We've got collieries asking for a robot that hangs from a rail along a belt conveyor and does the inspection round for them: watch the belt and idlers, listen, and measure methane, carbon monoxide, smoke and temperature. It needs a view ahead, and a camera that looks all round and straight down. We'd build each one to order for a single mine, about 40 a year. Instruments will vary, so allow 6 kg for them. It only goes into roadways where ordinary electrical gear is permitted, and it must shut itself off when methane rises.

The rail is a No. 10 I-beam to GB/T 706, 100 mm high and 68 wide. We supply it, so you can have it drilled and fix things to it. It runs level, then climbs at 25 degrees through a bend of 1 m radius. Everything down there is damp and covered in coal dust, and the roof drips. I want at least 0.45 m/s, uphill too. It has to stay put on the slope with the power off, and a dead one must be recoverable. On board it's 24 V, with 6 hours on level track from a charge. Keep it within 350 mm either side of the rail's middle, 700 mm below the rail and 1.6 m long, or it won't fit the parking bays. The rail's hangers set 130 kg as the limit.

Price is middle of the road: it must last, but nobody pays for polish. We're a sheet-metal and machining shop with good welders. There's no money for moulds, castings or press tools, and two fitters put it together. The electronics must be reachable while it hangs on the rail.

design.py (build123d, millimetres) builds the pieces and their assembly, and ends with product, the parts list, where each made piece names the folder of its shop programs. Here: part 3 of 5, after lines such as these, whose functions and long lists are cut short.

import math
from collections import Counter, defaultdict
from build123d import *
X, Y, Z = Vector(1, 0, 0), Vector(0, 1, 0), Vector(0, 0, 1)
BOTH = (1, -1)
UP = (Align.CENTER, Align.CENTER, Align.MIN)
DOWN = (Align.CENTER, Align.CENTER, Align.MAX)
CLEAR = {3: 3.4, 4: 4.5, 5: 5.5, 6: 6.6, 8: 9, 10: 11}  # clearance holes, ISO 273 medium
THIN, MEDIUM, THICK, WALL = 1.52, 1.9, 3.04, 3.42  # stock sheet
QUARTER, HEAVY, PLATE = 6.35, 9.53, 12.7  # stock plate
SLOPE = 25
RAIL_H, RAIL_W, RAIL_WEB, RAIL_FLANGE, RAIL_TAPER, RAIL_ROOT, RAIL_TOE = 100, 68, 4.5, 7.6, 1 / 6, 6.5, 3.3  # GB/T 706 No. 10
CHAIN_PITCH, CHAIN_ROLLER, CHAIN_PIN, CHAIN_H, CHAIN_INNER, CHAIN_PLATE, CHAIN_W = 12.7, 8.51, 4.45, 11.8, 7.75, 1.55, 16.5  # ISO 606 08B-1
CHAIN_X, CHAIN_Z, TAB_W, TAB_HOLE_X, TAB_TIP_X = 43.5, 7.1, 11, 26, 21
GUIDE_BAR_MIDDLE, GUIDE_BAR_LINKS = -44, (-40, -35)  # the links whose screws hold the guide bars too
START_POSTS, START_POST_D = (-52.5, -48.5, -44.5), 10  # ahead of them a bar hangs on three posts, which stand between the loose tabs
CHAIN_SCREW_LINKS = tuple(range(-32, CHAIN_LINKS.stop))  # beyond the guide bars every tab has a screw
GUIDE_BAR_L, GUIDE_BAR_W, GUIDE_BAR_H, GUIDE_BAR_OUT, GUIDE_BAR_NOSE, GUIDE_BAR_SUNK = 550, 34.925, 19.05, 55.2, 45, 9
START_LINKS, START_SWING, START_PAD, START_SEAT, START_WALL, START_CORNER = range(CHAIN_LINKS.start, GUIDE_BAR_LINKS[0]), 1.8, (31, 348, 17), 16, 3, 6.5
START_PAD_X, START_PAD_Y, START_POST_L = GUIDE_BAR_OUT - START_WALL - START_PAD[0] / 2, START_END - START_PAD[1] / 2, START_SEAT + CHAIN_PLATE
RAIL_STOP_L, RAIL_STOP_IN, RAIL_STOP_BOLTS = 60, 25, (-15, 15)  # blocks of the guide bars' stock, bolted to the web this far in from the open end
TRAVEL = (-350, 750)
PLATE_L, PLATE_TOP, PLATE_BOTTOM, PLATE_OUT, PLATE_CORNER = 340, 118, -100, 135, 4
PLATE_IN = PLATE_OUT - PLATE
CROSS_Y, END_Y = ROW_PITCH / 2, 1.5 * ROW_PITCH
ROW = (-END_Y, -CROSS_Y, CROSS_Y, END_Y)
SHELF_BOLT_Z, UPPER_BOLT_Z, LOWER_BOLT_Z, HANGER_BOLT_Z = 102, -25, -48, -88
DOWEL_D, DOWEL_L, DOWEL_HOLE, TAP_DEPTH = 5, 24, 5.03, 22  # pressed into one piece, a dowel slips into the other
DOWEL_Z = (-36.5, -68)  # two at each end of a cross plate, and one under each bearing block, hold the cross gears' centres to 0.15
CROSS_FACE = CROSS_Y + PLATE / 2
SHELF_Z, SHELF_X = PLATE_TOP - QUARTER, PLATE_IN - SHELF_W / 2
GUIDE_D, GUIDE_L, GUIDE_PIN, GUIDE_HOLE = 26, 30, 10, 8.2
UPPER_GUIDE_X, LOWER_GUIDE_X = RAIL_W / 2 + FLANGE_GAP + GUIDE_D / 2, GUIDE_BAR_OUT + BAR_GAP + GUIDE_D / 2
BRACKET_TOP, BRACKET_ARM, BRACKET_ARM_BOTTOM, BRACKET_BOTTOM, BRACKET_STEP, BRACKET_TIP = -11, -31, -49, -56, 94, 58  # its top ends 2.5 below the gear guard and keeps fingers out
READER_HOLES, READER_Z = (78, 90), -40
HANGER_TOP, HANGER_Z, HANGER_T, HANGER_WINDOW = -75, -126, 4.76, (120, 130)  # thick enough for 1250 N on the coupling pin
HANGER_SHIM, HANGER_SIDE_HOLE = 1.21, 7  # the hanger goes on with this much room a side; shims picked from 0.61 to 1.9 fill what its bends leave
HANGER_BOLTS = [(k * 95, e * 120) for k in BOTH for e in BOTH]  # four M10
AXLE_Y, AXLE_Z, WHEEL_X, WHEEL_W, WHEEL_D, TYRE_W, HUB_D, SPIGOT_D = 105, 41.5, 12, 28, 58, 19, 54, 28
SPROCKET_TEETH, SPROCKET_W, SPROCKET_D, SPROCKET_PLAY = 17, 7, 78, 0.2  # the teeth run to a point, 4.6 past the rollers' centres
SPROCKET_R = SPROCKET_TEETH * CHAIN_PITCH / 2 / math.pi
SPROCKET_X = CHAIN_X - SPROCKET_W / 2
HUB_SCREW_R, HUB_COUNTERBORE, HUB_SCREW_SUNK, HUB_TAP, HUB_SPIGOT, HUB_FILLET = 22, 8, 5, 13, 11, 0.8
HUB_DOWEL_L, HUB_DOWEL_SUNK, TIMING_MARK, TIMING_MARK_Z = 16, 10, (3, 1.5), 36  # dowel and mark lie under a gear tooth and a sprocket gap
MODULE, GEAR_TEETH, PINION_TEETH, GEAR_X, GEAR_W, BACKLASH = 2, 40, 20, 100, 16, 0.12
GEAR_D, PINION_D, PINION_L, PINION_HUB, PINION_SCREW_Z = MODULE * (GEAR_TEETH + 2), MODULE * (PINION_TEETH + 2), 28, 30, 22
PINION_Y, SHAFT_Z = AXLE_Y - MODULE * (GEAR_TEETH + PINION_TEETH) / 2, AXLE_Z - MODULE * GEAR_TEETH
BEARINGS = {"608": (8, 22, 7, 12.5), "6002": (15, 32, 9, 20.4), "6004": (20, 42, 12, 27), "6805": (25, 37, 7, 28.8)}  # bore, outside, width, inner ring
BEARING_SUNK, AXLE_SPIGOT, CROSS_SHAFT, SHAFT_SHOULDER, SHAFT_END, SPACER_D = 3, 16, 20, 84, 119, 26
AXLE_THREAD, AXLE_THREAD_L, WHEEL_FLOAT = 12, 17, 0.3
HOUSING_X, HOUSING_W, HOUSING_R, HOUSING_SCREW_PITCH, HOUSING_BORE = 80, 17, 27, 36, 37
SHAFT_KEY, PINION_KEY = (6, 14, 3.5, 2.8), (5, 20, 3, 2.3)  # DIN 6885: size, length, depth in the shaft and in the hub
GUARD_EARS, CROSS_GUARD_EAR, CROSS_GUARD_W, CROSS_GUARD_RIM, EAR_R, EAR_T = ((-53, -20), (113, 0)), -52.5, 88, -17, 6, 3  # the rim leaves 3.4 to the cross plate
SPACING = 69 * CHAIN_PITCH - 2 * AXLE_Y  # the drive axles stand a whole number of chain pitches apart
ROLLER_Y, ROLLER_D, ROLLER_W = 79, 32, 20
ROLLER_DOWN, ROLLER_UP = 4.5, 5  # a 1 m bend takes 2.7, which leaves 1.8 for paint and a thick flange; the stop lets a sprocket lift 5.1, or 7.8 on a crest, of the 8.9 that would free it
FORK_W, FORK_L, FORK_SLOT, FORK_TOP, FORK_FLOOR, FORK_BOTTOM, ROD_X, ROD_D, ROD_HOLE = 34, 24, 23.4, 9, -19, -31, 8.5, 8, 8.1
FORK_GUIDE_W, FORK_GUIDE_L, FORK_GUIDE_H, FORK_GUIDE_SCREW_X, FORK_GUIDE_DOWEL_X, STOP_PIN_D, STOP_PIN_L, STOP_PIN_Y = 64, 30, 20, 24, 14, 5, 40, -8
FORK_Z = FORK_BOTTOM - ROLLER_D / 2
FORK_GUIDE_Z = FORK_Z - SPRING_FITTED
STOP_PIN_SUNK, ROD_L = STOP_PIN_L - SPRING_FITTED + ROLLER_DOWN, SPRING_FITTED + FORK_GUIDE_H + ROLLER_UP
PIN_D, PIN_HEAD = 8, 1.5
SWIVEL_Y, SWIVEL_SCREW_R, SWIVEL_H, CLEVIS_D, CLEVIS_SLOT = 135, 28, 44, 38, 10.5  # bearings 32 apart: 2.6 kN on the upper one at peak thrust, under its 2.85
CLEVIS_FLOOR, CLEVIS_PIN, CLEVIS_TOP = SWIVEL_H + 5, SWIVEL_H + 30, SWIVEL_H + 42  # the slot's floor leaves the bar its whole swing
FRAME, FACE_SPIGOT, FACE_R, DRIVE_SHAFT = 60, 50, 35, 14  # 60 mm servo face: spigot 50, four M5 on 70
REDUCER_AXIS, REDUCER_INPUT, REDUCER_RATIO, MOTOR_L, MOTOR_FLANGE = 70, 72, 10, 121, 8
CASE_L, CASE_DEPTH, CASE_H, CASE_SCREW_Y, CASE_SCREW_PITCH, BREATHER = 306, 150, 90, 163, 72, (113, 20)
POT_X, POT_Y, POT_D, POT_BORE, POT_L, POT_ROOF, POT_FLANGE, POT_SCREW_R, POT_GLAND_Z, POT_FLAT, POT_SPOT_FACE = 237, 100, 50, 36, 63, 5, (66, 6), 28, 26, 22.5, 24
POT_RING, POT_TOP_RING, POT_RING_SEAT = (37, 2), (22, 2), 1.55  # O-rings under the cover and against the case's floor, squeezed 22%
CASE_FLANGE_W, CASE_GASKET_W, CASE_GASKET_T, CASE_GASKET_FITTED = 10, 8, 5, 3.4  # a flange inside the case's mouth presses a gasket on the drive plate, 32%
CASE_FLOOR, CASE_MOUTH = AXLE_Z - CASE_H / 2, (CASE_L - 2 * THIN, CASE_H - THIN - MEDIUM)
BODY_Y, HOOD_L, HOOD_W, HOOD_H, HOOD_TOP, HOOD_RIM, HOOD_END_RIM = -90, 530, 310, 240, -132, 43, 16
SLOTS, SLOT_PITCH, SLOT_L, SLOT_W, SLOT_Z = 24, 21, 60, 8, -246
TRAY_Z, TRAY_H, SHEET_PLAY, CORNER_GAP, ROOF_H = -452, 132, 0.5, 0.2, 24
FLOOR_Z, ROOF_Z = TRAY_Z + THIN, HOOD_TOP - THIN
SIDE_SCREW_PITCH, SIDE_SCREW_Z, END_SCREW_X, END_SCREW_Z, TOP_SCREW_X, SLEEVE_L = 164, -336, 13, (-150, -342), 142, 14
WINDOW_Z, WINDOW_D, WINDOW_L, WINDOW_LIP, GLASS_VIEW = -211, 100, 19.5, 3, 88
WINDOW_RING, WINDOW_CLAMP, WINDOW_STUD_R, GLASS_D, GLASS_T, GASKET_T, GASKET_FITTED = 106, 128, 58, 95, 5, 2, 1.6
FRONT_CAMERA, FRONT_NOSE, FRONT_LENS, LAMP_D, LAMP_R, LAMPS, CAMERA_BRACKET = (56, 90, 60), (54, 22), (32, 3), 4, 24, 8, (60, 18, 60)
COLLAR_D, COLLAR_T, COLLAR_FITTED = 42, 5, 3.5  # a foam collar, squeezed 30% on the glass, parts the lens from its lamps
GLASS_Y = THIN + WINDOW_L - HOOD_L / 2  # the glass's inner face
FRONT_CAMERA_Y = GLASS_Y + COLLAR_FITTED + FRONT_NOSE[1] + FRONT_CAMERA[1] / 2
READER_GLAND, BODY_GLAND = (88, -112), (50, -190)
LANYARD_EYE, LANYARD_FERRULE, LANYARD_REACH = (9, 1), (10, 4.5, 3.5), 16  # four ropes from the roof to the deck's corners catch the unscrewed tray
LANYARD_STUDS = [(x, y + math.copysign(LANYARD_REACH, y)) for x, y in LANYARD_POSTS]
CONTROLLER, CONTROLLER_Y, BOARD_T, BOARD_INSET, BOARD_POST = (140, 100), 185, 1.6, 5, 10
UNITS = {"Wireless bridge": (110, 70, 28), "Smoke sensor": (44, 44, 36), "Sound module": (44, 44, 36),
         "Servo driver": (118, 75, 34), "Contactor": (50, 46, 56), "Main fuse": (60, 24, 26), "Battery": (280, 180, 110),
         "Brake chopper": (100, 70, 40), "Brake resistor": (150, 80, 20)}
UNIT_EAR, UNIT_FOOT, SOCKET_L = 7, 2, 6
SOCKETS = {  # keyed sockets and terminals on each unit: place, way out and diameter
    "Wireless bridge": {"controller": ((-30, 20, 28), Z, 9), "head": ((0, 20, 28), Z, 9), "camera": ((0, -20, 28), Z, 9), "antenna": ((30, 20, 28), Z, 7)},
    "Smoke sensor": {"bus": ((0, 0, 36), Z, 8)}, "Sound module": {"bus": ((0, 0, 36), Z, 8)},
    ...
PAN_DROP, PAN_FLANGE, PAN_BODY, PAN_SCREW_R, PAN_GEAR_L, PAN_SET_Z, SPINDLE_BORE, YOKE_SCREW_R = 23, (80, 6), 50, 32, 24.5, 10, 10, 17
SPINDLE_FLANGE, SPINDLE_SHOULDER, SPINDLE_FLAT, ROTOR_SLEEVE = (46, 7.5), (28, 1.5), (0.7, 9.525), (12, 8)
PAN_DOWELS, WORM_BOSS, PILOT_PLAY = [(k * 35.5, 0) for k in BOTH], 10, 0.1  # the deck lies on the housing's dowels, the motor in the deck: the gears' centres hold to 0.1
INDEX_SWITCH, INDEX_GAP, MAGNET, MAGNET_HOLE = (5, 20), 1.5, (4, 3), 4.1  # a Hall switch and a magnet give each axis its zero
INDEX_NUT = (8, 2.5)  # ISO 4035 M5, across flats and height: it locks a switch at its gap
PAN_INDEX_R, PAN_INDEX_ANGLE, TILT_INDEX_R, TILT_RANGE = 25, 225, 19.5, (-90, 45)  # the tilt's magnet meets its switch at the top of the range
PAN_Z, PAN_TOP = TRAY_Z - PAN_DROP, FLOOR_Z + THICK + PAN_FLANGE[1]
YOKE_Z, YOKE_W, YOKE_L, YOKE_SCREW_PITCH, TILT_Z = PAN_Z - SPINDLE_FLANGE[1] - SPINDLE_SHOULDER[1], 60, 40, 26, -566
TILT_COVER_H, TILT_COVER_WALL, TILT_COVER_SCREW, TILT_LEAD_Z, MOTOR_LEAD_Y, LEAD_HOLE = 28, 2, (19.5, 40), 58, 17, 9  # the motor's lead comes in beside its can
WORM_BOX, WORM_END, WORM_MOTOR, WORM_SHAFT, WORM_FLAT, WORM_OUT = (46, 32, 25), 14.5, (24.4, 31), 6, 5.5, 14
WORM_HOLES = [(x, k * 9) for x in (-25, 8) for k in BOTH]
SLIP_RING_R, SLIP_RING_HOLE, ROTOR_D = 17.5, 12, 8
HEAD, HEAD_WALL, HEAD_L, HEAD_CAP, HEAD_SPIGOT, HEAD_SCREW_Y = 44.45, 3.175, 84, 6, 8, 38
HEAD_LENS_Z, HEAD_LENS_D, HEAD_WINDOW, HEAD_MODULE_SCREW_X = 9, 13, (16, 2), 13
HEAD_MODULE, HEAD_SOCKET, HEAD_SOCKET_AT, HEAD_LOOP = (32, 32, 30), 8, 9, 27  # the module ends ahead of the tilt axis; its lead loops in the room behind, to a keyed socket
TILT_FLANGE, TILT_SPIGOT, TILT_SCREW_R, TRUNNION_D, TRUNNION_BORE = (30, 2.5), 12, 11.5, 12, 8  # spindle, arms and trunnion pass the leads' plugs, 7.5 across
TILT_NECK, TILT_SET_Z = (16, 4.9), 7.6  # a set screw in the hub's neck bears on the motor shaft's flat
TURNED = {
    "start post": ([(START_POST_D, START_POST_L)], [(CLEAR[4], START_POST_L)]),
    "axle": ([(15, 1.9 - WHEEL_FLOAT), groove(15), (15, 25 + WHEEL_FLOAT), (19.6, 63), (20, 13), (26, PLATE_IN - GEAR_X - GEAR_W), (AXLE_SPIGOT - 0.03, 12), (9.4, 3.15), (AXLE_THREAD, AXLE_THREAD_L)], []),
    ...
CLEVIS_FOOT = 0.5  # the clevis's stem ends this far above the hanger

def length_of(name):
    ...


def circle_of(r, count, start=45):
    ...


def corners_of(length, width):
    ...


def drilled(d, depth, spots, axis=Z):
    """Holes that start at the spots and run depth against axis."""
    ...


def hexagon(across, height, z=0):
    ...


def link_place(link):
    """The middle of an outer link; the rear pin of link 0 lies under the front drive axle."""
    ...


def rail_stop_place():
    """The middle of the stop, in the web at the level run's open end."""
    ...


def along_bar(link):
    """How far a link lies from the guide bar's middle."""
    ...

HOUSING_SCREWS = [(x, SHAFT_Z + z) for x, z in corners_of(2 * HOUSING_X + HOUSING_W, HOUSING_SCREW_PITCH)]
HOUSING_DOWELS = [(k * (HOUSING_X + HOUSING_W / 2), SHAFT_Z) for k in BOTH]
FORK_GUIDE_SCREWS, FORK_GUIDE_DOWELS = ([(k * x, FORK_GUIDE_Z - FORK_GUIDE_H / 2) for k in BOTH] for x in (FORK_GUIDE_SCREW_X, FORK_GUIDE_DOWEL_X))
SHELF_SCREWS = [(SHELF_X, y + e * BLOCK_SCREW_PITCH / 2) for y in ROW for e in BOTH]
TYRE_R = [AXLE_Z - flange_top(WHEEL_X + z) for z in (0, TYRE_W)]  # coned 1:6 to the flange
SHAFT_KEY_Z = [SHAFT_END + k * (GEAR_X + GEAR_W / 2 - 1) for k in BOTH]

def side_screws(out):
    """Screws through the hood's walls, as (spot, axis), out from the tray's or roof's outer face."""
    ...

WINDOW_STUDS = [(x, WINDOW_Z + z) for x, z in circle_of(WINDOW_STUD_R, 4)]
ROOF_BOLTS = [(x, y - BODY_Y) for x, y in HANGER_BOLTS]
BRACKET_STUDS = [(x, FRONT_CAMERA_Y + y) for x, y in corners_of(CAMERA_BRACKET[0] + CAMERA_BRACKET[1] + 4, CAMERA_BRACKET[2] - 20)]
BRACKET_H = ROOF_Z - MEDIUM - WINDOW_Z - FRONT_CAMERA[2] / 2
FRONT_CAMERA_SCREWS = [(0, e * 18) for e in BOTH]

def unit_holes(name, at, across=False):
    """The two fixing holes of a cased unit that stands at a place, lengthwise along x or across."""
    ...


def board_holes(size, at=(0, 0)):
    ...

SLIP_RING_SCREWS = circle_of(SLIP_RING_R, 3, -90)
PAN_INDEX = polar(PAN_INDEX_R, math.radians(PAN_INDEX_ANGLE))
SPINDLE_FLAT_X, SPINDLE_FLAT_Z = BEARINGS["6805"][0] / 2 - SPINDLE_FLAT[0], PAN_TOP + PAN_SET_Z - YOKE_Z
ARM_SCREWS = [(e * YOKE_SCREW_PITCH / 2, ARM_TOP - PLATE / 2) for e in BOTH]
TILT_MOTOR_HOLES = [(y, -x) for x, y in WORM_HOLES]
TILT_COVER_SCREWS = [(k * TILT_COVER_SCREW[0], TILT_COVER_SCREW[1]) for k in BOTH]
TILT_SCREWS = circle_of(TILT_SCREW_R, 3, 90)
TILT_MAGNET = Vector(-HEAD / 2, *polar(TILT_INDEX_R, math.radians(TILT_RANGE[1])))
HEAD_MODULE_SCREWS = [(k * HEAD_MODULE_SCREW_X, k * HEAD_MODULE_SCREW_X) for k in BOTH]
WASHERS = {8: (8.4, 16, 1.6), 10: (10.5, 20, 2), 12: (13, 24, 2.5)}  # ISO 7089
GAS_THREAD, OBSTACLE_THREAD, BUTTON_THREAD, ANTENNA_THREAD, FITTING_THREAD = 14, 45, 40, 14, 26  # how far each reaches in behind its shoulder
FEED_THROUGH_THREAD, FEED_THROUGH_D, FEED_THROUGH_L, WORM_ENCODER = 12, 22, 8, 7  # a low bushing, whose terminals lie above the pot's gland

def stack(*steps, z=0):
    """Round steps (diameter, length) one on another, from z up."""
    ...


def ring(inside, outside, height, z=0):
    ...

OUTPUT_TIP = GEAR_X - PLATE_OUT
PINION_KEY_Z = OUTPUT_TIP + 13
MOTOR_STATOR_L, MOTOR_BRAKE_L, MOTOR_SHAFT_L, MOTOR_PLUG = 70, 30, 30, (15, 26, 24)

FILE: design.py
def make_motor_encoder():
    with BuildPart() as encoder:
        add(stack((54, MOTOR_L - MOTOR_STATOR_L - MOTOR_BRAKE_L), z=-MOTOR_L))
        fillet(encoder.edges().group_by(Axis.Z)[0], 3)
        add(stack((DRIVE_SHAFT + 0.08, 15), z=6 - MOTOR_L), mode=Mode.SUBTRACT)
    return encoder.part


def make_motor_rotor():
    """Shaft, brake disc, magnets and key."""
    with BuildPart() as rotor:
        add(stack((DRIVE_SHAFT, 32.5), (45, 5), (DRIVE_SHAFT, 15), (32, 47), (DRIVE_SHAFT, 14.5 + MOTOR_SHAFT_L), z=7 - MOTOR_L))
        with BuildSketch(Plane.YZ.offset(DRIVE_SHAFT / 2 - PINION_KEY[2])):
            with Locations((0, MOTOR_SHAFT_L - 2 - PINION_KEY[1] / 2)):
                SlotOverall(PINION_KEY[1], PINION_KEY[0], rotation=90)
        extrude(amount=PINION_KEY[0])
    return rotor.part


def make_feed_through():
    with BuildPart() as bushing:
        add([stack((20, FEED_THROUGH_THREAD), (FEED_THROUGH_D, FEED_THROUGH_L), z=-FEED_THROUGH_THREAD), hexagon(24, 5)])
    return bushing.part


def make_breather():
    with BuildPart() as plug:
        add([stack((12, 6), (16, 11), z=-6), hexagon(17, 4)])
        fillet(plug.edges().group_by(Axis.Z)[-1], 2)
    return plug.part


# ---- Instruments and electrics
def make_glass():
    return stack((GLASS_D, GLASS_T))


def make_head_window():
    return stack((HEAD_WINDOW[0] - 0.2, HEAD_WINDOW[1]))

def make_front_camera():
    """Zoom block with a ring of infrared lamps."""
    with BuildPart() as camera:
        Box(*FRONT_CAMERA)
        fillet(camera.edges().filter_by(Axis.Y), 4)
        tip = -FRONT_CAMERA[1] / 2 - FRONT_NOSE[1]
        add(drilled(*FRONT_NOSE, [(0, tip, 0)], -Y))
        add(drilled(*FRONT_LENS, [(0, tip, 0)], -Y) + drilled(LAMP_D, 1, [(x, tip, z) for x, z in circle_of(LAMP_R, LAMPS)], -Y), mode=Mode.SUBTRACT)
        add(drilled(4, 8, [(x, y, FRONT_CAMERA[2] / 2) for x, y in FRONT_CAMERA_SCREWS]), mode=Mode.SUBTRACT)
    return camera.part


def make_head_module():
    with BuildPart() as module:
        Box(*HEAD_MODULE, align=DOWN)
        with GridLocations(0, 2 * HEAD_LENS_Z, 1, 2):
            Cylinder(HEAD_LENS_D / 2 - 0.5, 11, align=UP)
        with Locations((HEAD_SOCKET_AT, HEAD_SOCKET_AT, -HEAD_MODULE[2])):
            Cylinder(HEAD_SOCKET / 2, SOCKET_L, align=DOWN)
        add(drilled(3, 8, HEAD_MODULE_SCREWS), mode=Mode.SUBTRACT)
    return module.part


def make_gas_head():
    with BuildPart() as head:
        add(stack((20, GAS_THREAD), (40, 26), z=-GAS_THREAD))
        with Locations((0, 0, 26)):
            Cone(19, 16, 11, align=UP)  # sintered cap
        fillet(head.edges().group_by(Axis.Z)[-1], 3)
    return head.part


def make_obstacle_sensor():
    with BuildPart() as sensor:
        add([stack((30, OBSTACLE_THREAD + 13), z=-OBSTACLE_THREAD), hexagon(36, 5)])
        add(stack((23, 2), z=11), mode=Mode.SUBTRACT)
    return sensor.part


BUTTON_TRAVEL = 3


def make_stop_button():
    with BuildPart() as body:
        add(stack((22, BUTTON_THREAD), (28, 2), z=-BUTTON_THREAD))
        add(stack((16.2, 12), z=-10), mode=Mode.SUBTRACT)
    return body.part


def make_stop_head():
    with BuildPart() as head:
        add(stack((16, 12), (28, 8), z=BUTTON_TRAVEL - 10))
        fillet(head.edges().group_by(Axis.Z)[-1], 4)
    return head.part


ANTENNA_OUT, ANTENNA_SOCKET_L, ANTENNA_L = 38, 18, 170


def make_antenna_socket():
    with BuildPart() as socket:
        add([stack((16, ANTENNA_THREAD), (17, ANTENNA_SOCKET_L), z=-ANTENNA_THREAD), hexagon(22, 7)])
    return socket.part


def make_antenna():
    with BuildPart() as antenna:
        add(stack((11, ANTENNA_OUT - ANTENNA_SOCKET_L), z=ANTENNA_SOCKET_L))
        with BuildSketch(Plane.XY.offset(ANTENNA_OUT)) as whip:
            Polygon((0, -7), (6, -7), (6, 60), (3.5, 110), (3, ANTENNA_L), (0, ANTENNA_L), align=None)
        revolve(axis=Axis((0, 0, ANTENNA_OUT), Y))
    return antenna.part


READER = (30, 40, 14)


def make_tag_reader():
    with BuildPart() as reader:
        with BuildSketch():
            with Locations((0, 7 - READER[1] / 2)):
                RectangleRounded(*READER[:2], 4)
        extrude(amount=READER[2])
        with GridLocations(READER_HOLES[1] - READER_HOLES[0], 0, 2, 1):
            Hole(CLEAR[4] / 2)
    return reader.part


def make_unit(name):
    """A cased unit with an ear at each end."""
    length, width, height = UNITS[name]
    with BuildPart() as unit:
        Box(length, width, height, align=UP)
        fillet(unit.edges().filter_by(Axis.Z), 3)
        Box(length + 4 * UNIT_EAR, 16, UNIT_FOOT, align=UP)
        with Locations(*unit_holes(name, (0, 0))):
            Hole(CLEAR[4] / 2)
        for spot, out, d in SOCKETS[name].values():
            add(drilled(d, SOCKET_L, [spot], -out))
        with Locations((0, 0, height)):
            if name in ("Servo driver", "Brake resistor"):  # cooling fins
                with GridLocations(0, 9, 1, 7):
                    Box(length - 16, 5, 6, align=DOWN, mode=Mode.SUBTRACT)
            elif name in ("Smoke sensor", "Sound module"):  # inlets
                with PolarLocations(11, 6):
                    Hole(3, 3)
    return unit.part


def make_box_fitting(name):
    with BuildPart() as fitting:
        add([stack((20, FITTING_THREAD), z=-FITTING_THREAD), hexagon(24, 5)])
        if name in ("Charging socket", "Release socket"):
            add(stack((25, 16), z=5))
        if name == "Relief vent":
            add(stack((22, 9), z=5))
        if name == "Main switch":
            add(stack((22, 5), z=5))
            with Locations((0, 0, 10)):
                Box(7, 22, 9, align=UP)
    return fitting.part


def make_worm_motor():
    """The output points to +z and the motor, with its Hall encoder, lies at -x."""
    length, width, height = WORM_BOX
    with BuildPart() as motor:
        with BuildSketch():
            with Locations((WORM_END - length / 2, 0)):
                RectangleRounded(length, width, 3)
        extrude(amount=-height)
        Cylinder(WORM_BOSS / 2, 0.8, align=UP)
        add(drilled(*WORM_MOTOR, [(WORM_END - length, 0, -height / 2)], X) + drilled(20, WORM_MOTOR[1] + WORM_ENCODER, [(WORM_END - length, 0, -height / 2)], X))
        Hole(WORM_SHAFT / 2 + 0.03)
        add(drilled(3, 5, WORM_HOLES), mode=Mode.SUBTRACT)
    return motor.part


def make_worm_shaft():
    with BuildPart() as shaft:
        add(stack((WORM_SHAFT - 0.02, WORM_OUT + WORM_BOX[2] - 1), z=1 - WORM_BOX[2]))
        with Locations((WORM_FLAT, 0, WORM_OUT)):
            Box(WORM_SHAFT, WORM_SHAFT, 11, align=DOWN, mode=Mode.SUBTRACT)
    return shaft.part


SLIP_RING_H, SLIP_RING_FLANGE, SLIP_ROTOR = 28, 2.5, 12


def make_slip_ring():
    with BuildPart() as capsule:
        add(stack((44, SLIP_RING_FLANGE), (22, SLIP_RING_H - SLIP_RING_FLANGE)))
        with Locations(*SLIP_RING_SCREWS):
            Hole(CLEAR[3] / 2)
        add(stack((ROTOR_D, SLIP_RING_H - 4)), mode=Mode.SUBTRACT)
    return capsule.part


def make_rotor_sleeve():
    """Drawn as it is bought; spindle and rotor squeeze it."""
    return ring(ROTOR_D - 0.5, ROTOR_SLEEVE[0] + 0.2, ROTOR_SLEEVE[1])


def make_index_switch():
    """Threaded all along; it senses at z = 0."""
    return stack(INDEX_SWITCH)


def make_index_nut():
    with BuildPart() as nut:
        add(hexagon(*INDEX_NUT))
        Hole(INDEX_SWITCH[0] / 2)
    return nut.part


def make_index_magnet():
    return stack(MAGNET)


def make_lanyard_eye():
    """The rope leaves its ferrule toward +x."""
    with BuildPart() as eye:
        add(stack(LANYARD_EYE))
        Box(LANYARD_REACH, LANYARD_FERRULE[1], LANYARD_EYE[1], align=(Align.MIN, Align.CENTER, Align.MIN))
        with Locations((LANYARD_REACH, 0)):
            Box(*LANYARD_FERRULE, align=(Align.MAX, Align.CENTER, Align.MIN))
        Hole(CLEAR[4] / 2)
    return eye.part


def make_slip_rotor():
    return stack((ROTOR_D - 0.1, SLIP_ROTOR + SLIP_RING_H - 4.1), z=-SLIP_ROTOR)


# ---- Where each copy goes, what it moves with and when it is fitted
PLACES, BODIES, JOINS, JOINTS, COUPLES, STOPS, SPRINGS, BENDS, FOLLOWERS, DRIVES = defaultdict(list), defaultdict(list), [], [], [], [], [], [], [], []
IDLERS = {}  # degrees that each free wheel turns for 1 mm of travel
LOWEST = Vector(0, BODY_Y - HEAD_L / 2 - HEAD_CAP, TILT_Z - HEAD / 2)  # the camera's chin
TRACK = Pos(0, 0, -LOWEST.rotate(Axis.X, SLOPE).Z) * Rot(SLOPE, 0, 0)
FRONT, REAR = TRACK, TRACK * Pos(0, SPACING)
BODY = FRONT * Pos(0, BODY_Y)


def point(frame, spot):
    return [round(v, 4) for v in (frame * Pos(*spot)).position]


def way(frame, direction):
    return [round(v, 6) for v in (frame * Pos(*direction)).position - frame.position]


class Bench:
    """One group of the order of assembly, in the frame and on the body given."""

    def __init__(self, frame, body):
        self.frame, self.body, self.steps = frame, body, []

    def copy(self, name, spot, axis=Z, x=None, body=None):
        PLACES[name].append(self.frame * Plane(Vector(*spot), x_dir=x, z_dir=axis).location)
        copy = f"{name}-{len(PLACES[name])}"
        BODIES[body or self.body].append(copy)
        return copy

    def put(self, copies, side, travel=40):
        """side is the way that the copies come from, or a list of moves from their place outward."""
        how = {"path": [way(self.frame, move) for move in side]} if isinstance(side, list) else {"from": way(self.frame, side), "travel": travel}
        self.steps.append({"put": copies, **how})
        return copies

    def fit(self, name, spots, axis=Z, x=None, side=None, travel=40, body=None, join=None):
        """Copies with their z along axis, brought in from side; join is (the other copy, how)."""
        copies = self.put([self.copy(name, spot, axis, x, body) for spot in spots], side or axis, travel)
        JOINS.extend([copy, *join] for copy in copies if join)
        return copies

    def one(self, name, spot, *args, **words):
        return self.fit(name, [spot], *args, **words)[0]

    def bearing(self, size, spot, axis, side, seat, inner, outer):
        """Both rings, pressed into the seat; inner and outer are the bodies that they turn with."""
        rings = [self.copy(f"Bearing {size} {part} ring", spot, axis, body=body) for part, body in (("inner", inner), ("outer", outer))]
        JOINS.append([self.put(rings, side)[1], seat, "press"])
        return rings[0]

    def circlip(self, d, spot, axis, shaft, body=None, side=None):
        return self.one(f"Circlip {d}", spot, axis, side=side, travel=8, body=body, join=(shaft, "snap"))

    def take(self, other, name, side, travel=40):
        self.steps.append({"group": name, "steps": other.steps})
        self.put(["@" + name], side, travel)

    def joint(self, name, spot, axis, on=None, kind="hinge", **more):
        """The joint and the body that it moves have one name."""
        JOINTS.append({"name": name, "type": kind, "on": on or self.body, "moves": name, "at": point(self.frame, spot), "axis": way(self.frame, axis), **more})
        return name


def leaning(angle):
    """Up, turned by angle about x."""
    return Z.rotate(Axis.X, angle)


def lay_track(shop):
    # The chains are drawn rigid, as they lie once screwed on; the rail's hangers, tags and upper end buffer are left out
    shop.one("Rail", (0, 0, 0), x=X)
    chains, starts = {}, {}
    for k, hand in ((1, "Right"), (-1, "Left")):
        pin = (link_place(START_LINKS.stop) * Pos(k * CHAIN_X, -CHAIN_PITCH / 2)).position
        swing = shop.joint(f"{hand.lower()} chain start", pin, X, range=[0, START_SWING])  # its links swing as one
        chains[k], starts[k] = shop.put([shop.copy(f"{hand} chain", (0, 0, 0), x=X), shop.copy(f"{hand} chain start", (0, 0, 0), x=X, body=swing)], k * X, 60)
        STOPS.append({"joint": swing, "at": 0, "between": [starts[k], "Rail-1"]})

    def screws(name, links, z):
        places = [link_place(n) * Pos(k * TAB_HOLE_X, 0, z - CHAIN_Z) for n in links for k in BOTH]
        for tilt in sorted({round(place.orientation.X, 3) for place in places}):
            shop.fit(name, [place.position for place in places if round(place.orientation.X, 3) == tilt], -leaning(tilt))
    screws("Cap screw M4x6", CHAIN_SCREW_LINKS, -CHAIN_PLATE)
    under, up = link_place(GUIDE_BAR_MIDDLE) * Pos(0, 0, -CHAIN_Z - CHAIN_PLATE), leaning(-SLOPE)
    for k, name in ((1, "Guide bar"), (-1, "Left guide bar")):
        bench = Bench(shop.frame * under, shop.body)
        bar = bench.one(name, (k * (GUIDE_BAR_OUT - GUIDE_BAR_W / 2), 0, -GUIDE_BAR_H / 2), Z, X)
        BENDS.append([bench.one("Start pad", (k * START_PAD_X, START_PAD_Y, START_PAD[2] / 2 - START_SEAT), k * Z, k * X, Z, join=(bar, "glue")), starts[k]])
        bench.fit("Start post", [(k * TAB_HOLE_X, along_bar(n), -START_SEAT) for n in START_POSTS])
        shop.take(bench, name.lower(), -up)
    screws("Countersunk screw M4x25", START_POSTS + GUIDE_BAR_LINKS, -CHAIN_PLATE - GUIDE_BAR_H)
    end, face = Bench(shop.frame * rail_stop_place(), shop.body), RAIL_WEB / 2 + GUIDE_BAR_H
    end.steps = shop.steps
    for k in BOTH:
        end.one("Rail stop", (k * RAIL_WEB / 2, 0, 0), k * X, Y)
        end.fit("Washer M10", [(k * face, 0, z) for z in RAIL_STOP_BOLTS], k * X)
    end.fit("Bolt M10x60", [(face + WASHERS[10][2], 0, z) for z in RAIL_STOP_BOLTS], X, travel=70)
    end.fit("Nut M10", [(-face - WASHERS[10][2], 0, z) for z in RAIL_STOP_BOLTS], -X)
    return chains


def lay_wheel(side, tag, k, y, driven):
    """A stub axle and the wheel on it; gives the wheel's joint, sprocket and gear."""
    out, at = k * X, lambda x: (k * x, y, AXLE_Z)
    axle = side.one("Axle", at(WHEEL_X), out, side=-out)
    side.one("Washer M12", at(PLATE_OUT), out)
    side.one("Nut M12", at(PLATE_OUT + WASHERS[12][2]), out)
    wheel = side.joint(f"{tag} {'drive' if driven else 'idle'} wheel", at(WHEEL_X + TYRE_W / 2), X)
    bench, sprocket, gear = Bench(side.frame, wheel), None, None
    if driven:
        gear = bench.one("Wheel gear", at(GEAR_X + GEAR_W - length_of("wheel gear")), out, -Z)
        outer = bench.bearing("6004", at(GEAR_X + GEAR_W - 12), out, out, gear, side.body, wheel)
        bench.one("Dowel 5x16", Vector(*at(SPROCKET_X + SPROCKET_W + HUB_DOWEL_SUNK)) - Z * HUB_SCREW_R, -out, join=(gear, "press"))
        sprocket = bench.one("Sprocket", at(SPROCKET_X), out, -Z, -out)
        hub = bench.one("Drive wheel", at(WHEEL_X), out, -Z, -out)
        bench.fit("Cap screw M4x40", [(k * (WHEEL_X + HUB_SCREW_SUNK), y + a, AXLE_Z + b) for a, b in circle_of(HUB_SCREW_R, 4)], -out, travel=60)
    else:
        hub = bench.one("Idle wheel", at(WHEEL_X), out)
        outer = bench.bearing("6002", at(WHEEL_X + WHEEL_W - 9), out, out, hub, side.body, wheel)
    inner = bench.bearing("6002", at(WHEEL_X + BEARING_SUNK), out, -out, hub, side.body, wheel)
    bench.one("Tyre", at(WHEEL_X), out, side=-out, join=(hub, "glue"))
    side.take(bench, wheel, -out, 120)
    JOINS.extend([ring_, axle, "press"] for ring_ in (inner, outer))  # an h6 push fit between collar and circlip
    side.circlip(15, at(WHEEL_X + BEARING_SUNK - WHEEL_FLOAT), -out, axle)
    return wheel, sprocket, gear


def lay_drive(side, tag, e):
    """Reducer, motor and pinion on the drive plate; gives the pinion's joint and copy."""
    face, back, key_way = Vector(PLATE_OUT, e * PINION_Y, AXLE_Z), -e * Y, leaning(180 / PINION_TEETH)
    flange = face + X * REDUCER_AXIS + back * REDUCER_INPUT
    pinion, rotor = side.joint(f"{tag} pinion", face, X), side.joint(f"{tag} motor", flange, e * Y)
    bench = Bench(side.frame, side.body)
    _, output, inlet = bench.put([bench.copy("Reducer", face, X, back), bench.copy("Reducer output", face, X, key_way, pinion),
                                  bench.copy("Reducer input", flange, -back, X, rotor)], X)
    motor = bench.put([bench.copy(f"Motor {part}", flange, -back, X, rotor if part == "rotor" else None) for part in ("stator", "brake", "encoder", "rotor")], back, 50)
    bench.fit("Cap screw M5x16", [flange + back * MOTOR_FLANGE + Vector(a, 0, b) for a, b in circle_of(FACE_R, 4)], back, travel=140)
    bench.one("Key 5x20", face + X * PINION_KEY_Z + key_way * (DRIVE_SHAFT / 2 - PINION_KEY[2]), key_way, X, body=pinion, join=(output, "press"))
    gear = bench.one("Pinion", face + X * OUTPUT_TIP, X, key_way, -X, body=pinion)
    bench.one("Set screw M5x8", face + X * (OUTPUT_TIP + PINION_SCREW_Z) + X.cross(key_way) * (DRIVE_SHAFT / 2 + 7.99), X.cross(key_way), body=pinion)
    side.take(bench, f"{tag} drive unit", X, 60)
    side.fit("Cap screw M5x20", [face + Vector(-PLATE, a, b) for a, b in circle_of(FACE_R, 4)], -X)
    COUPLES.append({"follows": rotor, "drive": pinion, "ratio": REDUCER_RATIO, "between": [inlet, output], "unit": True})
    # 1.27 N m x 20 x 0.85 on the sprockets' 34.4 mm radius, at 3000 rpm; the driver allows twice that, which is the reducer's limit
    DRIVES.append({"joint": f"{tag} travel", "by": [motor[0], motor[3]], "rated": 620, "peak": 1250, "speed": 540, "brake": True})
    return pinion, gear


def lay_case(side, tag, e):
    bench, inward = Bench(side.frame, side.body), -e * Y
    wall = bench.one("Case wall", (PLATE_OUT, 0, AXLE_Z), X, inward)
    sheets = [bench.one(name, (PLATE_OUT, 0, z + t * (e < 0)), e * Z, inward, out, join=(wall, "weld"))  # TIG, dressed flush
              for name, z, t, out in (("Case floor", CASE_FLOOR, MEDIUM, -Z), ("Case top", CASE_FLOOR + CASE_H - THIN, THIN, Z))]
    mouth = Vector(PLATE_OUT + CASE_GASKET_FITTED, 0, CASE_FLOOR + MEDIUM + CASE_MOUTH[1] / 2)
    flange = bench.one("Case flange", mouth, X, Y, -X)
    JOINS.extend([flange, sheet, "weld"] for sheet in (wall, *sheets))
    bench.one("Case gasket", mouth, -X, Y, join=(flange, "glue"))
    pot, bottom, lower = Vector(POT_X, -e * POT_Y, 0), CASE_FLOOR - POT_L, Bench(side.frame, side.body)
    lower.one("Terminal pot", pot + Z * bottom, Z, inward)
    lower.one("O-ring 22x2", pot + Z * (CASE_FLOOR - POT_RING_SEAT / 2))
    bench.take(lower, f"{tag} pot", -Z)
    bench.one("Feed-through", pot + Z * (CASE_FLOOR - POT_ROOF), -Z, travel=80)
    bench.one("Locknut M20", pot + Z * (CASE_FLOOR + MEDIUM), travel=12)
    bench.one("Gland M16", pot + Z * (CASE_FLOOR - POT_GLAND_Z) + inward * POT_FLAT, inward)
    bench.one("O-ring", pot + Z * (bottom + POT_RING_SEAT / 2), side=-Z)
    bench.one("Pot cover", pot + Z * bottom, -Z, X)
    bench.fit("Button screw M4x8", [pot + Vector(a, b, bottom - THICK) for a, b in circle_of(POT_SCREW_R, 4)], -Z)
    vent = Vector(PLATE_OUT + BREATHER[0], -e * CASE_L / 2, AXLE_Z - e * BREATHER[1])
    bench.one("Breather", vent, inward)
    bench.one("Locknut M12", vent - inward * THIN, -inward, Z, travel=10)
    # The reducer's face and the axles' washers are bedded in sealant, which shuts the plate's holes inside the gasket; it isn't drawn
    side.take(bench, f"{tag} case", [X * 25, inward * 8, X * 115])  # shifted, so that its flange passes the motor's end
    side.fit("Cap screw M4x10", [(PLATE_OUT + THIN, y, AXLE_Z + z) for y, z in corners_of(2 * CASE_SCREW_Y, CASE_SCREW_PITCH)], X, travel=170)


def lay_side(shop, tag, e, k, chain_copy):
    """One side of a trolley; e is the end that drives. Gives the drive wheel's joint and gear, and the plate."""
    side, out, name = Bench(shop.frame, shop.body), k * X, f"{tag} {'right' if k > 0 else 'left'}"
    plate = side.one("Drive plate" if k > 0 else "Side plate", (k * (PLATE_OUT - PLATE / 2), 0, 0), -e * X, -e * Y)
    IDLERS[lay_wheel(side, name, k, -e * AXLE_Y, False)[0]] = -math.degrees(2 / sum(TYRE_R))
    drive = lay_drive(side, tag, e) if k > 0 else None
    wheel, sprocket, gear = lay_wheel(side, name, k, e * AXLE_Y, True)
    if drive:
        # Where there is no chain the tyres drive by friction, within 0.3% of this ratio; only the chain is listed
        COUPLES.append({"follows": wheel, "drive": f"{tag} travel", "ratio": -math.degrees(1 / SPROCKET_R), "between": [sprocket, chain_copy]})
        COUPLES.append({"follows": drive[0], "drive": wheel, "ratio": -GEAR_TEETH / PINION_TEETH, "between": [drive[1], gear]})
    side.one(f"{'Right' if e * k > 0 else 'Left'} gear guard", (k * PLATE_IN, e * AXLE_Y, AXLE_Z), -out, -k * Y, [-out * 26, Z * 100])
    side.fit("Button screw M4x10", [(k * (PLATE_IN - EAR_T), e * (AXLE_Y - y), AXLE_Z + z) for y, z in GUARD_EARS], -out, travel=120)
    for end, y in (("fore", -END_Y), ("aft", END_Y)):
        bracket, spot = Bench(shop.frame, shop.body), Vector(k * LOWER_GUIDE_X, y, BRACKET_ARM)
        bracket.one("Guide bracket", (0, y, 0), -k * Y, out, -Z)
        bracket.one("Guide roller", spot + Z * 0.25, body=side.joint(f"{name} lower {end} roller", spot + Z * GUIDE_L / 2, Z))
        bracket.one("Shoulder screw 10x30", spot, travel=50)
        side.take(bracket, f"{name} {end} bracket", -Z, 60)
    side.fit("Bolt M8x30", [(k * PLATE_OUT, y, UPPER_BOLT_Z) for y in (-END_Y, END_Y)], out)
    side.fit("Cap screw M6x30", [(k * PLATE_OUT, y, LOWER_BOLT_Z) for y in (-END_Y, END_Y)], out)
    top = Bench(shop.frame, shop.body)
    top.one("Shelf", (0, 0, SHELF_Z), Z, out)
    top.fit("Shelf block", [(k * SHELF_X, y, SHELF_Z) for y in ROW], Z, out, -Z)
    top.fit("Cap screw M5x20", [(k * x, y, PLATE_TOP) for x, y in SHELF_SCREWS])
    for end, y in (("fore", -END_Y), ("aft", END_Y)):
        spot = Vector(k * UPPER_GUIDE_X, y, SHELF_Z)
        top.one("Guide roller", spot - Z * 0.25, -Z, body=side.joint(f"{name} upper {end} roller", spot - Z * GUIDE_L / 2, Z))
        top.one("Shoulder screw 10x30", spot, -Z, travel=50)
        top.one("Nut M8", spot + Z * QUARTER)
    side.take(top, f"{name} shelf", Z, 60)
    side.fit("Bolt M8x30", [(k * PLATE_OUT, y, SHELF_BOLT_Z) for y in ROW], out)
    if drive:
        lay_case(side, tag, e)
    shop.take(side, f"{name} side", [Z * 11.5, out * 120])  # lifted over the chain; a fitter's stand holds it until the cross plates are in
    return wheel, gear, plate


def lay_cross_shaft(bench, tag, e):
    """Gives the shaft's joint and its two gears."""
    at, key_way = lambda x: Vector(x, e * AXLE_Y, SHAFT_Z), leaning(180 / GEAR_TEETH)
    turns, gears = bench.joint(f"{tag} cross shaft", at(0), X), {}
    group = Bench(bench.frame, turns)
    shaft = group.one("Cross shaft", at(-SHAFT_END), X, key_way)
    for k, (x, z) in zip(BOTH, HOUSING_DOWELS):
        out = k * X
        block = group.one("Bearing block", at(k * HOUSING_X), out, -e * Y, travel=60, body=bench.body)
        group.one("Dowel 5x24", (x, e * (CROSS_FACE + DOWEL_L / 2), z), -e * Y, body=bench.body, join=(block, "press"))
        JOINS.append([group.bearing("6004", at(k * SHAFT_SHOULDER), out, out, block, turns, bench.body), shaft, "press"])  # k5, drawn at the nominal size
        group.one("Shaft spacer", at(k * (SHAFT_SHOULDER + 12)), out)
        group.one("Cross gear guard", at(k * PLATE_IN), -out, -k * Y, out, 60, body=bench.body)
        group.one("Key 6x14", at(SHAFT_KEY_Z[k < 0] - SHAFT_END) + key_way * (CROSS_SHAFT / 2 - SHAFT_KEY[2]), key_way, X, join=(shaft, "press"))
        gears[k] = group.one("Cross gear", at(k * GEAR_X), out, key_way)
        group.circlip(20, at(k * (GEAR_X + GEAR_W)), out, shaft)
    bench.take(group, turns, e * Y, 40)
    bench.fit("Cap screw M6x30", [(x, e * (CROSS_Y - PLATE / 2), z) for x, z in HOUSING_SCREWS], -e * Y)
    return turns, gears


def lay_pressure_roller(bench, name, e):
    y, group = e * ROLLER_Y, Bench(bench.frame, bench.body)
    centre = Vector(0, y, -ROLLER_D / 2)
    slide = bench.joint(f"{name} fork", centre, Z, kind="slide", range=[-ROLLER_DOWN, ROLLER_UP])
    turns = bench.joint(f"{name} pressure roller", centre, X, on=slide)
    fork, wheel = group.one("Fork", centre, Z, X, body=slide), Bench(bench.frame, turns)
    roller = wheel.one("Pressure roller", centre - X * ROLLER_W / 2, X)
    for k in BOTH:
        wheel.bearing("608", centre + X * k * (ROLLER_W / 2 - 7), k * X, k * X, roller, slide, turns)
    group.take(wheel, turns, Z, 40)
    for k in BOTH:
        group.one("Washer M8", centre + X * k * ROLLER_W / 2, k * X, side=Z, body=slide)
    pin = group.one("Pin", centre - X * (FORK_W / 2 + PIN_HEAD), X, side=-X, travel=50, body=slide)
    group.circlip(PIN_D, centre + X * (FORK_W / 2 + 0.15), X, pin, slide)
    for spring, k in zip(group.fit("Spring", [(k * ROD_X, y, FORK_GUIDE_Z) for k in BOTH], side=-Z), BOTH):
        SPRINGS.append({"copy": spring, "from": [bench.body, point(bench.frame, (k * ROD_X, y, FORK_GUIDE_Z))], "to": [slide, point(bench.frame, (k * ROD_X, y, FORK_Z))]})
    foot = Bench(bench.frame, bench.body)
    guide = foot.one("Fork guide", (0, y, FORK_GUIDE_Z), Z, e * X)
    stop = foot.one("Dowel 5x40", (0, y + e * STOP_PIN_Y, FORK_GUIDE_Z - STOP_PIN_SUNK), join=(guide, "press"))
    foot.fit("Dowel 5x24", [(x, e * (CROSS_FACE + DOWEL_L / 2), z) for x, z in FORK_GUIDE_DOWELS], -e * Y, join=(guide, "press"))
    group.take(foot, f"{name} fork guide", -Z, 40)
    rods = group.fit("Shoulder screw 8x60", [(k * ROD_X, y, FORK_Z) for k in BOTH], -Z, travel=80, body=slide)
    bench.take(group, slide, e * Y, 50)
    bench.fit("Cap screw M6x30", [(x, e * (CROSS_Y - PLATE / 2), z) for x, z in FORK_GUIDE_SCREWS], -e * Y)
    STOPS.extend([{"joint": slide, "at": -ROLLER_DOWN, "between": [fork, stop]}, {"joint": slide, "at": ROLLER_UP, "between": [rods[0], guide]}])
    FOLLOWERS.append({"joint": slide, "between": [roller, "Rail-1"], "toward": 1})
    IDLERS[turns] = math.degrees(2 / ROLLER_D)


def lay_hanger(shop, tag, e):
    bench, foot = Bench(shop.frame, shop.body), Vector(0, -e * SWIVEL_Y, HANGER_Z + HANGER_T)
    hanger = bench.one("Hanger", (0, 0, HANGER_Z), Z, -e * X)
    studs = [foot + Vector(a, b, 0) for a, b in circle_of(SWIVEL_SCREW_R, 4)]
    bench.fit("Clinch stud M5x20", [spot - Z * HANGER_T for spot in studs], side=-Z, join=(hanger, "press"))
    # Swivels and pins have no stops: the track limits them, to 13 and 19 degrees on its tightest bends; their ranges are allowances
    swivel, group = bench.joint(f"{tag} swivel", foot, Z, range=[-20, 20]), Bench(shop.frame, shop.body)
    housing = group.one("Swivel housing", foot, Z, X)
    upper = group.bearing("6002", foot + Z * (SWIVEL_H - BEARINGS["6002"][2]), Z, Z, housing, swivel, shop.body)
    clevis = group.one("Clevis", foot + Z * CLEVIS_FOOT, Z, X, body=swivel)  # a tube through the housing's open foot backs the inner ring
    lower = group.bearing("6002", foot + Z * BEARING_SUNK, Z, -Z, housing, swivel, shop.body)  # a drift bears on both rings; a stepped nest backs clevis and housing
    JOINS.extend([ring_, clevis, "press"] for ring_ in (upper, lower))  # k5, drawn at the nominal size
    group.circlip(15, foot + Z * BEARING_SUNK, -Z, clevis, swivel)
    bench.take(group, swivel, Z, 30)
    bench.fit("Nut M5", [spot + Z * TURNED["swivel housing"][0][0][1] for spot in studs], travel=80)
    shop.take(bench, f"{tag} hanger", -Z, 90)
    for k in BOTH:
        shop.one("Hanger shim", (k * PLATE_OUT, 0, HANGER_BOLT_Z), k * X, k * Y, e * Y, PLATE_L + 10)
        for name, reach in (("Cap screw M6x30", CROSS_Y), ("Cap screw M6x16", END_Y)):
            shop.fit(name, [(k * (PLATE_OUT + HANGER_SHIM + HANGER_T), y, HANGER_BOLT_Z) for y in (-reach, reach)], k * X)


def lay_trolley(shop, tag, e, chains):
    # For a change of tyres or gears it runs off the rail's open end, and comes apart on the bench
    shop.joint(shop.body, (0, 0, AXLE_Z), Y, on="track", kind="slide", range=list(TRAVEL))
    sides = {k: lay_side(shop, tag, e, k, chains[k]) for k in BOTH}
    for end in (e, -e):
        bench, name = Bench(shop.frame, shop.body), f"{tag} {'fore' if end < 0 else 'aft'}"
        bench.one("Cross plate", (0, end * CROSS_Y, 0), -Y, X)
        lay_pressure_roller(bench, name, end)
        if end == e:
            shaft, gears = lay_cross_shaft(bench, tag, e)
            COUPLES.append({"follows": shaft, "drive": sides[1][0], "ratio": -1, "between": [gears[1], sides[1][1]]})
            COUPLES.append({"follows": sides[-1][0], "drive": shaft, "ratio": -1, "between": [sides[-1][1], gears[-1]]})
        shop.take(bench, f"{name} cross plate", -Z, 130)  # jacked up the last 5 mm against its springs, with both wheel gears' timing marks straight down
    for k in BOTH:
        across = lambda z, x=PLATE_OUT: [(k * x, y, z) for y in (-CROSS_Y, CROSS_Y)]
        shop.fit("Dowel 5x24", [spot for z in DOWEL_Z for spot in across(z, PLATE_OUT - DOWEL_L)], k * X, join=(sides[k][2], "press"))
        shop.fit("Bolt M8x30", across(UPPER_BOLT_Z), k * X)
        shop.fit("Cap screw M6x30", across(LOWER_BOLT_Z), k * X)
        shop.one("Button screw M4x10", (k * (PLATE_IN - EAR_T), e * AXLE_Y, SHAFT_Z + CROSS_GUARD_EAR), -k * X, side=[X * -k * 15, Z * -40])
    lay_hanger(shop, tag, e)

PIN_Z = HANGER_Z + HANGER_T + CLEVIS_PIN
COUPLING_ENDS = [Vector(0, y, PIN_Z) for y in (SWIVEL_Y, SPACING - SWIVEL_Y)]


def lay_coupling_bar(shop):
    bench = Bench(FRONT, shop.joint("coupling", COUPLING_ENDS[0], X, on="front swivel", range=[-30, 30]))
    bar = bench.one("Coupling bar", (-HEAVY / 2, SPACING / 2, PIN_Z), X, Y)
    bench.fit("Bar bush", [end - X * HEAVY / 2 for end in COUPLING_ENDS], X, join=(bar, "press"))
    shop.take(bench, "coupling", Y, 100)


def lay_coupling_pins(shop):
    for end, swivel, clear in zip(COUPLING_ENDS, ("front swivel", "rear swivel"), (Y * 100, Y * -100)):
        pin = shop.one("Pin", end - X * (FORK_W / 2 + PIN_HEAD), X, side=[X * -37, clear], body=swivel)
        shop.circlip(PIN_D, end + X * (FORK_W / 2 + 0.15), X, pin, swivel, [X * 8, clear])
    return {"between": ["coupling", "rear swivel"], "at": point(FRONT, COUPLING_ENDS[1]), "axis": way(FRONT, X)}


def lay_hanger_nuts(shop):
    for x, y in HANGER_BOLTS:
        shop.one("Washer M10", (x, y, HANGER_Z + HANGER_T), side=[Z * 20, Y * y])
        shop.one("Nut M10", (x, y, HANGER_Z + HANGER_T + WASHERS[10][2]), side=[Z * 18, Y * y])


def by_axis(screws):
    """Spots that share an axis, as (spots, axis)."""
    return [([spot for spot, a in screws if a == axis], axis) for axis in (X, -X, Y, -Y) if any(a == axis for _, a in screws)]


def lay_proud_screws(bench, screws):
    for spots, axis in by_axis(screws):
        bench.fit("Screw sleeve", spots, axis)
        bench.fit("Button screw M5x20", [Vector(spot) + axis * SLEEVE_L for spot in spots], axis)


def lay_through_wall(bench, name, d, spot, axis, wall, x=None, travel=60):
    """A threaded fitting from outside, and its locknut."""
    fitting = bench.one(name, spot, axis, x, travel=travel)
    bench.one(f"Locknut M{d}", Vector(*spot) - axis * wall, -axis, x, travel=travel)
    return fitting


def lay_hood(shop):
    bench, under = Bench(BODY, shop.body), ROOF_Z - MEDIUM
    roof = bench.one("Roof", (0, 0, ROOF_Z), Z, X)
    for spots, axis in by_axis(side_screws(-MEDIUM)[0]) + [([(k * TOP_SCREW_X, 0, under) for k in BOTH], Z)]:
        bench.fit("Clinch nut M5", spots, -axis, travel=10, join=(roof, "press"))
    bench.fit("Clinch stud M4x10", [(x, y, ROOF_Z) for x, y in BRACKET_STUDS + LANYARD_STUDS], -Z, side=Z, join=(roof, "press"))
    for x, y in LANYARD_STUDS:
        bench.one("Lanyard eye", (x, y, under), -Z, X * x)
        bench.one("Nut M4", (x, y, under - LANYARD_EYE[1]), -Z)
    lay_through_wall(bench, "Gland M12", 12, (*READER_GLAND, ROOF_Z), Z, MEDIUM)
    hood = bench.one("Hood", (0, 0, HOOD_TOP), Z, X, travel=260)
    bench.fit("Button screw M5x8", [(k * TOP_SCREW_X, 0, HOOD_TOP) for k in BOTH])
    lay_proud_screws(bench, side_screws(THIN + SHEET_PLAY)[0])
    seal = bench.copy("Roof seal", (0, 0, ROOF_Z), Z, X)
    bench.steps.append({"put": [seal], "in_place": "poured"})
    JOINS.extend([seal, sheet, "glue"] for sheet in (roof, hood))
    lay_through_wall(bench, "Gland M16", 16, (BODY_GLAND[0], HOOD_L / 2, BODY_GLAND[1]), Y, THIN)
    front, back = -HOOD_L / 2, GLASS_Y
    bench.fit("Clinch stud M4x30", [(x, front, z) for x, z in WINDOW_STUDS], Y, side=-Y, join=(hood, "press"))
    bench.fit("Window spacer", [(x, front + THIN, z) for x, z in WINDOW_STUDS], Y)
    for name, y in (("Window ring", back - length_of("window ring")), ("Window glass", back - GLASS_T), ("Window gasket", back), ("Window clamp", back + GASKET_FITTED)):
        bench.one(name, (0, y, WINDOW_Z), Y, X)
    JOINS.extend([*pair, "glue"] for pair in (("Window ring-1", hood), ("Window glass-1", "Window ring-1"), ("Window gasket-1", "Window clamp-1")))  # sealant
    bench.fit("Nut M4", [(x, back + GASKET_FITTED + THIN, z) for x, z in WINDOW_STUDS], Y)
    for k in BOTH:
        bench.one("Filter mat", (k * (HOOD_W / 2 - THIN), 0, SLOT_Z), -k * X, Y, [X * -k * 10, Z * -170], join=(hood, "glue"))
    camera = Bench(BODY, shop.body)
    block = camera.one("Front camera", (0, FRONT_CAMERA_Y, WINDOW_Z), Z, X)
    camera.one("Lens collar", (0, GLASS_Y + COLLAR_FITTED, WINDOW_Z), -Y, X, join=(block, "glue"))
    camera.one("Camera bracket", (0, FRONT_CAMERA_Y, under), -Z, X, Z)
    camera.fit("Button screw M4x8", [(x, FRONT_CAMERA_Y + y, under - BRACKET_H + THIN) for x, y in FRONT_CAMERA_SCREWS], travel=60)
    bench.take(camera, "front camera", [Z * -10, Y * 10, Z * -250])
    bench.fit("Nut M4", [(x, y, under - THIN) for x, y in BRACKET_STUDS], -Z, travel=260)
    bench.fit("Hanger pad", [(x, y, ROOF_Z) for x, y in ROOF_BOLTS])
    shop.take(bench, "hood", -Z, 60)
    shop.fit("Washer M10", [(x, y, under) for x, y in HANGER_BOLTS], -Z, travel=260)
    shop.fit("Bolt M10x35", [(x, y, under - WASHERS[10][2]) for x, y in HANGER_BOLTS], -Z, travel=260)
    lay_hanger_nuts(shop)
    reader = Vector(sum(READER_HOLES) / 2, -END_Y - PLATE / 2, READER_Z)
    shop.one("Tag reader", reader, -Y, X)
    shop.fit("Cap screw M4x25", [(x, reader.Y - READER[2], READER_Z) for x in READER_HOLES], -Y)


TILT_INDEX, PAN_INDEX_Z = Vector(-HEAD / 2 - INDEX_GAP, TILT_INDEX_R, TILT_Z), PAN_TOP + PAN_GEAR_L + INDEX_GAP  # the switches' tips


def on_arm(k, out, spots):
    """Spots of the yoke's arm on the side k, out from its inner face."""
    return [(k * (YOKE_W / 2 + out), k * y, TILT_Z + z) for y, z in spots]


def lay_pan_bearings(tray, pan):
    """Housing, bearings and the bare spindle are pressed together, and go into the tray as one; gives housing and spindle."""
    bench = Bench(BODY, tray.body)
    housing = bench.one("Pan housing", (0, 0, PAN_Z), Z, X)
    lower = bench.bearing("6805", (0, 0, PAN_Z), Z, -Z, housing, pan, tray.body)
    spindle = bench.one("Pan spindle", (0, 0, YOKE_Z), Z, X, -Z, 80, pan)  # a tube through the housing's open top backs the inner ring
    upper = bench.bearing("6805", (0, 0, PAN_TOP - BEARINGS["6805"][2]), Z, Z, housing, pan, tray.body)  # a drift bears on both rings; a stepped nest backs spindle and housing
    JOINS.extend([ring_, spindle, "press"] for ring_ in (lower, upper))  # an h6 push fit between shoulder and gear
    tray.take(bench, "pan bearings", Z, 170)
    tray.fit("Button screw M4x10", [(x, y, TRAY_Z) for x, y in circle_of(PAN_SCREW_R, 4)], -Z)
    return housing, spindle


def lay_camera_head(tray):
    """The yoke with its tilt drive and camera, built on the pan spindle under the tray."""
    pan = tray.joint("pan", (0, 0, PAN_Z), Z)
    centre = Vector(0, 0, TILT_Z)
    tilt, yoke = tray.joint("tilt", centre, -X, on=pan, range=list(TILT_RANGE)), Bench(BODY, pan)
    housing, spindle = lay_pan_bearings(tray, pan)
    yoke.steps = tray.steps
    yoke.one("Yoke", (0, 0, YOKE_Z), Z, X, -Z)
    yoke.fit("Cap screw M4x20", [(x, y, YOKE_Z - PLATE) for x, y in circle_of(YOKE_SCREW_R, 4)], -Z)
    arm = Bench(BODY, pan)
    arm.one("Motor arm", centre - X * YOKE_W / 2, -X, -Y)
    face = centre - X * (YOKE_W / 2 + THICK)
    arm.one("Index switch", TILT_INDEX, -X)
    arm.one("Index nut", (-YOKE_W / 2, TILT_INDEX_R, TILT_Z), X, Z, travel=15)
    motor = arm.put([arm.copy("Tilt motor", face, X, -Z), arm.copy("Tilt motor shaft", face, X, -Z, tilt)], -X)
    arm.fit("Button screw M3x6", on_arm(-1, 0, TILT_MOTOR_HOLES), X)
    yoke.take(arm, "motor arm", -X, 30)
    yoke.fit("Button screw M4x10", on_arm(-1, THICK, ARM_SCREWS), -X)
    head, nose = Bench(BODY, tilt), Bench(BODY, tilt)
    case = head.one("Camera case", centre, Z, X)
    head.one("Index magnet", centre + TILT_MAGNET, X, side=-X, join=(case, "glue"))
    front = centre - Y * HEAD_L / 2
    cap = nose.one("Camera front", front, -Y, Z)
    for name, k in (("Visible window", 1), ("Thermal window", -1)):
        nose.one(name, front + Vector(k * HEAD_LENS_Z, HEAD_WINDOW[1] - HEAD_CAP, 0), -Y, join=(cap, "glue"))
    nose.one("Camera module", front + Y * HEAD_SPIGOT, -Y, Z, Y)
    nose.fit("Button screw M3x20", [front + Vector(-b, -HEAD_CAP, a) for a, b in HEAD_MODULE_SCREWS], -Y)
    head.take(nose, "camera front", -Y, 70)  # both caps are bedded in sealant, which isn't drawn
    for k, name in ((1, "Trunnion"), (-1, "Tilt hub")):
        head.one("Button screw M3x8", centre + Vector(0, -HEAD_SCREW_Y, k * HEAD / 2), k * Z)
        head.one(name, centre + X * k * (HEAD / 2 - 3), k * X, k * Y)
        head.fit("Button screw M3x6", [centre + Vector(k * (HEAD / 2 + TILT_FLANGE[1]), y, z) for y, z in TILT_SCREWS], k * X)
    yoke.take(head, "camera", X, 70)
    side = Bench(BODY, pan)
    plate = side.one("Bush arm", centre + X * YOKE_W / 2, X, Y)
    side.one("Tilt bush", centre + X * YOKE_W / 2, -X, join=(plate, "press"))
    yoke.take(side, "bush arm", X, 30)
    yoke.fit("Button screw M4x10", on_arm(1, THICK, ARM_SCREWS), X)
    yoke.one("Set screw M3x5", centre - Vector(HEAD / 2 - 3 + TILT_SET_Z, 0, WORM_FLAT - WORM_SHAFT / 2 + 5), -Z, body=tilt)
    DRIVES.append({"joint": tilt, "by": motor, "rated": 1, "peak": 2.5, "speed": 48, "brake": True})
    gear = tray.one("Pan gear", (0, 0, PAN_TOP), Z, Y, travel=130, body=pan)
    tray.one("Index magnet", (*PAN_INDEX, PAN_TOP + PAN_GEAR_L - MAGNET[1]), travel=110, body=pan, join=(gear, "glue"))
    tray.one("Set screw M5x6", (-SPINDLE_FLAT_X - 6, 0, PAN_TOP + PAN_SET_Z), -X, side=[X * -20, Z * 130], body=pan)
    tray.circlip(25, (0, 0, PAN_TOP + PAN_GEAR_L), Z, spindle, pan)
    tray.fit("Dowel 5x40", [(x, y, PAN_TOP - PAN_FLANGE[1]) for x, y in PAN_DOWELS], travel=130, join=(housing, "press"))
    sleeve = tray.one("Rotor sleeve", (0, 0, YOKE_Z + length_of("pan spindle") - ROTOR_SLEEVE[1]), travel=110, body=pan, join=(spindle, "press"))
    return sleeve, gear


def lay_head_covers(tray):
    """The slip ring's own leads are threaded through the head with their plugs on, and plugged in; then liner and grommets go round them, and the covers on."""
    centre = Vector(0, 0, TILT_Z)
    tray.one("Lead liner", centre + X * (HEAD / 2 - 3), X, body="tilt", join=("Trunnion-1", "press"))
    for arm, x, y in (("Motor arm-1", -YOKE_W / 2, -MOTOR_LEAD_Y), ("Bush arm-1", YOKE_W / 2 + THICK, 0)):
        tray.one("Lead grommet", centre + Vector(x, y, TILT_LEAD_Z), X, travel=10, body="pan", join=(arm, "snap"))
    tray.one("Tilt cover", centre - X * (YOKE_W / 2 + THICK), -X, -Y, body="pan")
    tray.fit("Cap screw M3x30", on_arm(-1, THICK + TILT_COVER_H - 1, TILT_COVER_SCREWS), -X, body="pan")
    tray.one("Camera back", centre + Y * HEAD_L / 2, Y, X, body="tilt")
    for k in BOTH:
        tray.one("Button screw M3x8", centre + Vector(k * HEAD / 2, HEAD_SCREW_Y, 0), k * X, body="tilt")


def lay_board(bench, name, size, at, z, sheet, t):
    """A circuit board on four clinched posts in the sheet whose top is at z."""
    holes = board_holes(size, at)
    bench.fit("Board post", [(x, y, z - t) for x, y in holes], side=-Z, join=(sheet, "press"))
    bench.one(name, (*at, z - t + BOARD_POST), Z, X)
    bench.fit("Button screw M3x8", [(x, y, z - t + BOARD_POST + BOARD_T) for x, y in holes])


def lay_unit(bench, name, at, z, sheet, t, across):
    """A cased unit, screwed into clinch nuts under the sheet whose top is at z."""
    holes = unit_holes(name, at, across)
    bench.fit("Clinch nut M4", [(x, y, z - t) for x, y in holes], -Z, travel=10, join=(sheet, "press"))
    bench.one(name, (*at, z), Z, Y if across else X)
    bench.fit("Button screw M4x8", [(x, y, z + UNIT_FOOT) for x, y in holes], travel=60)
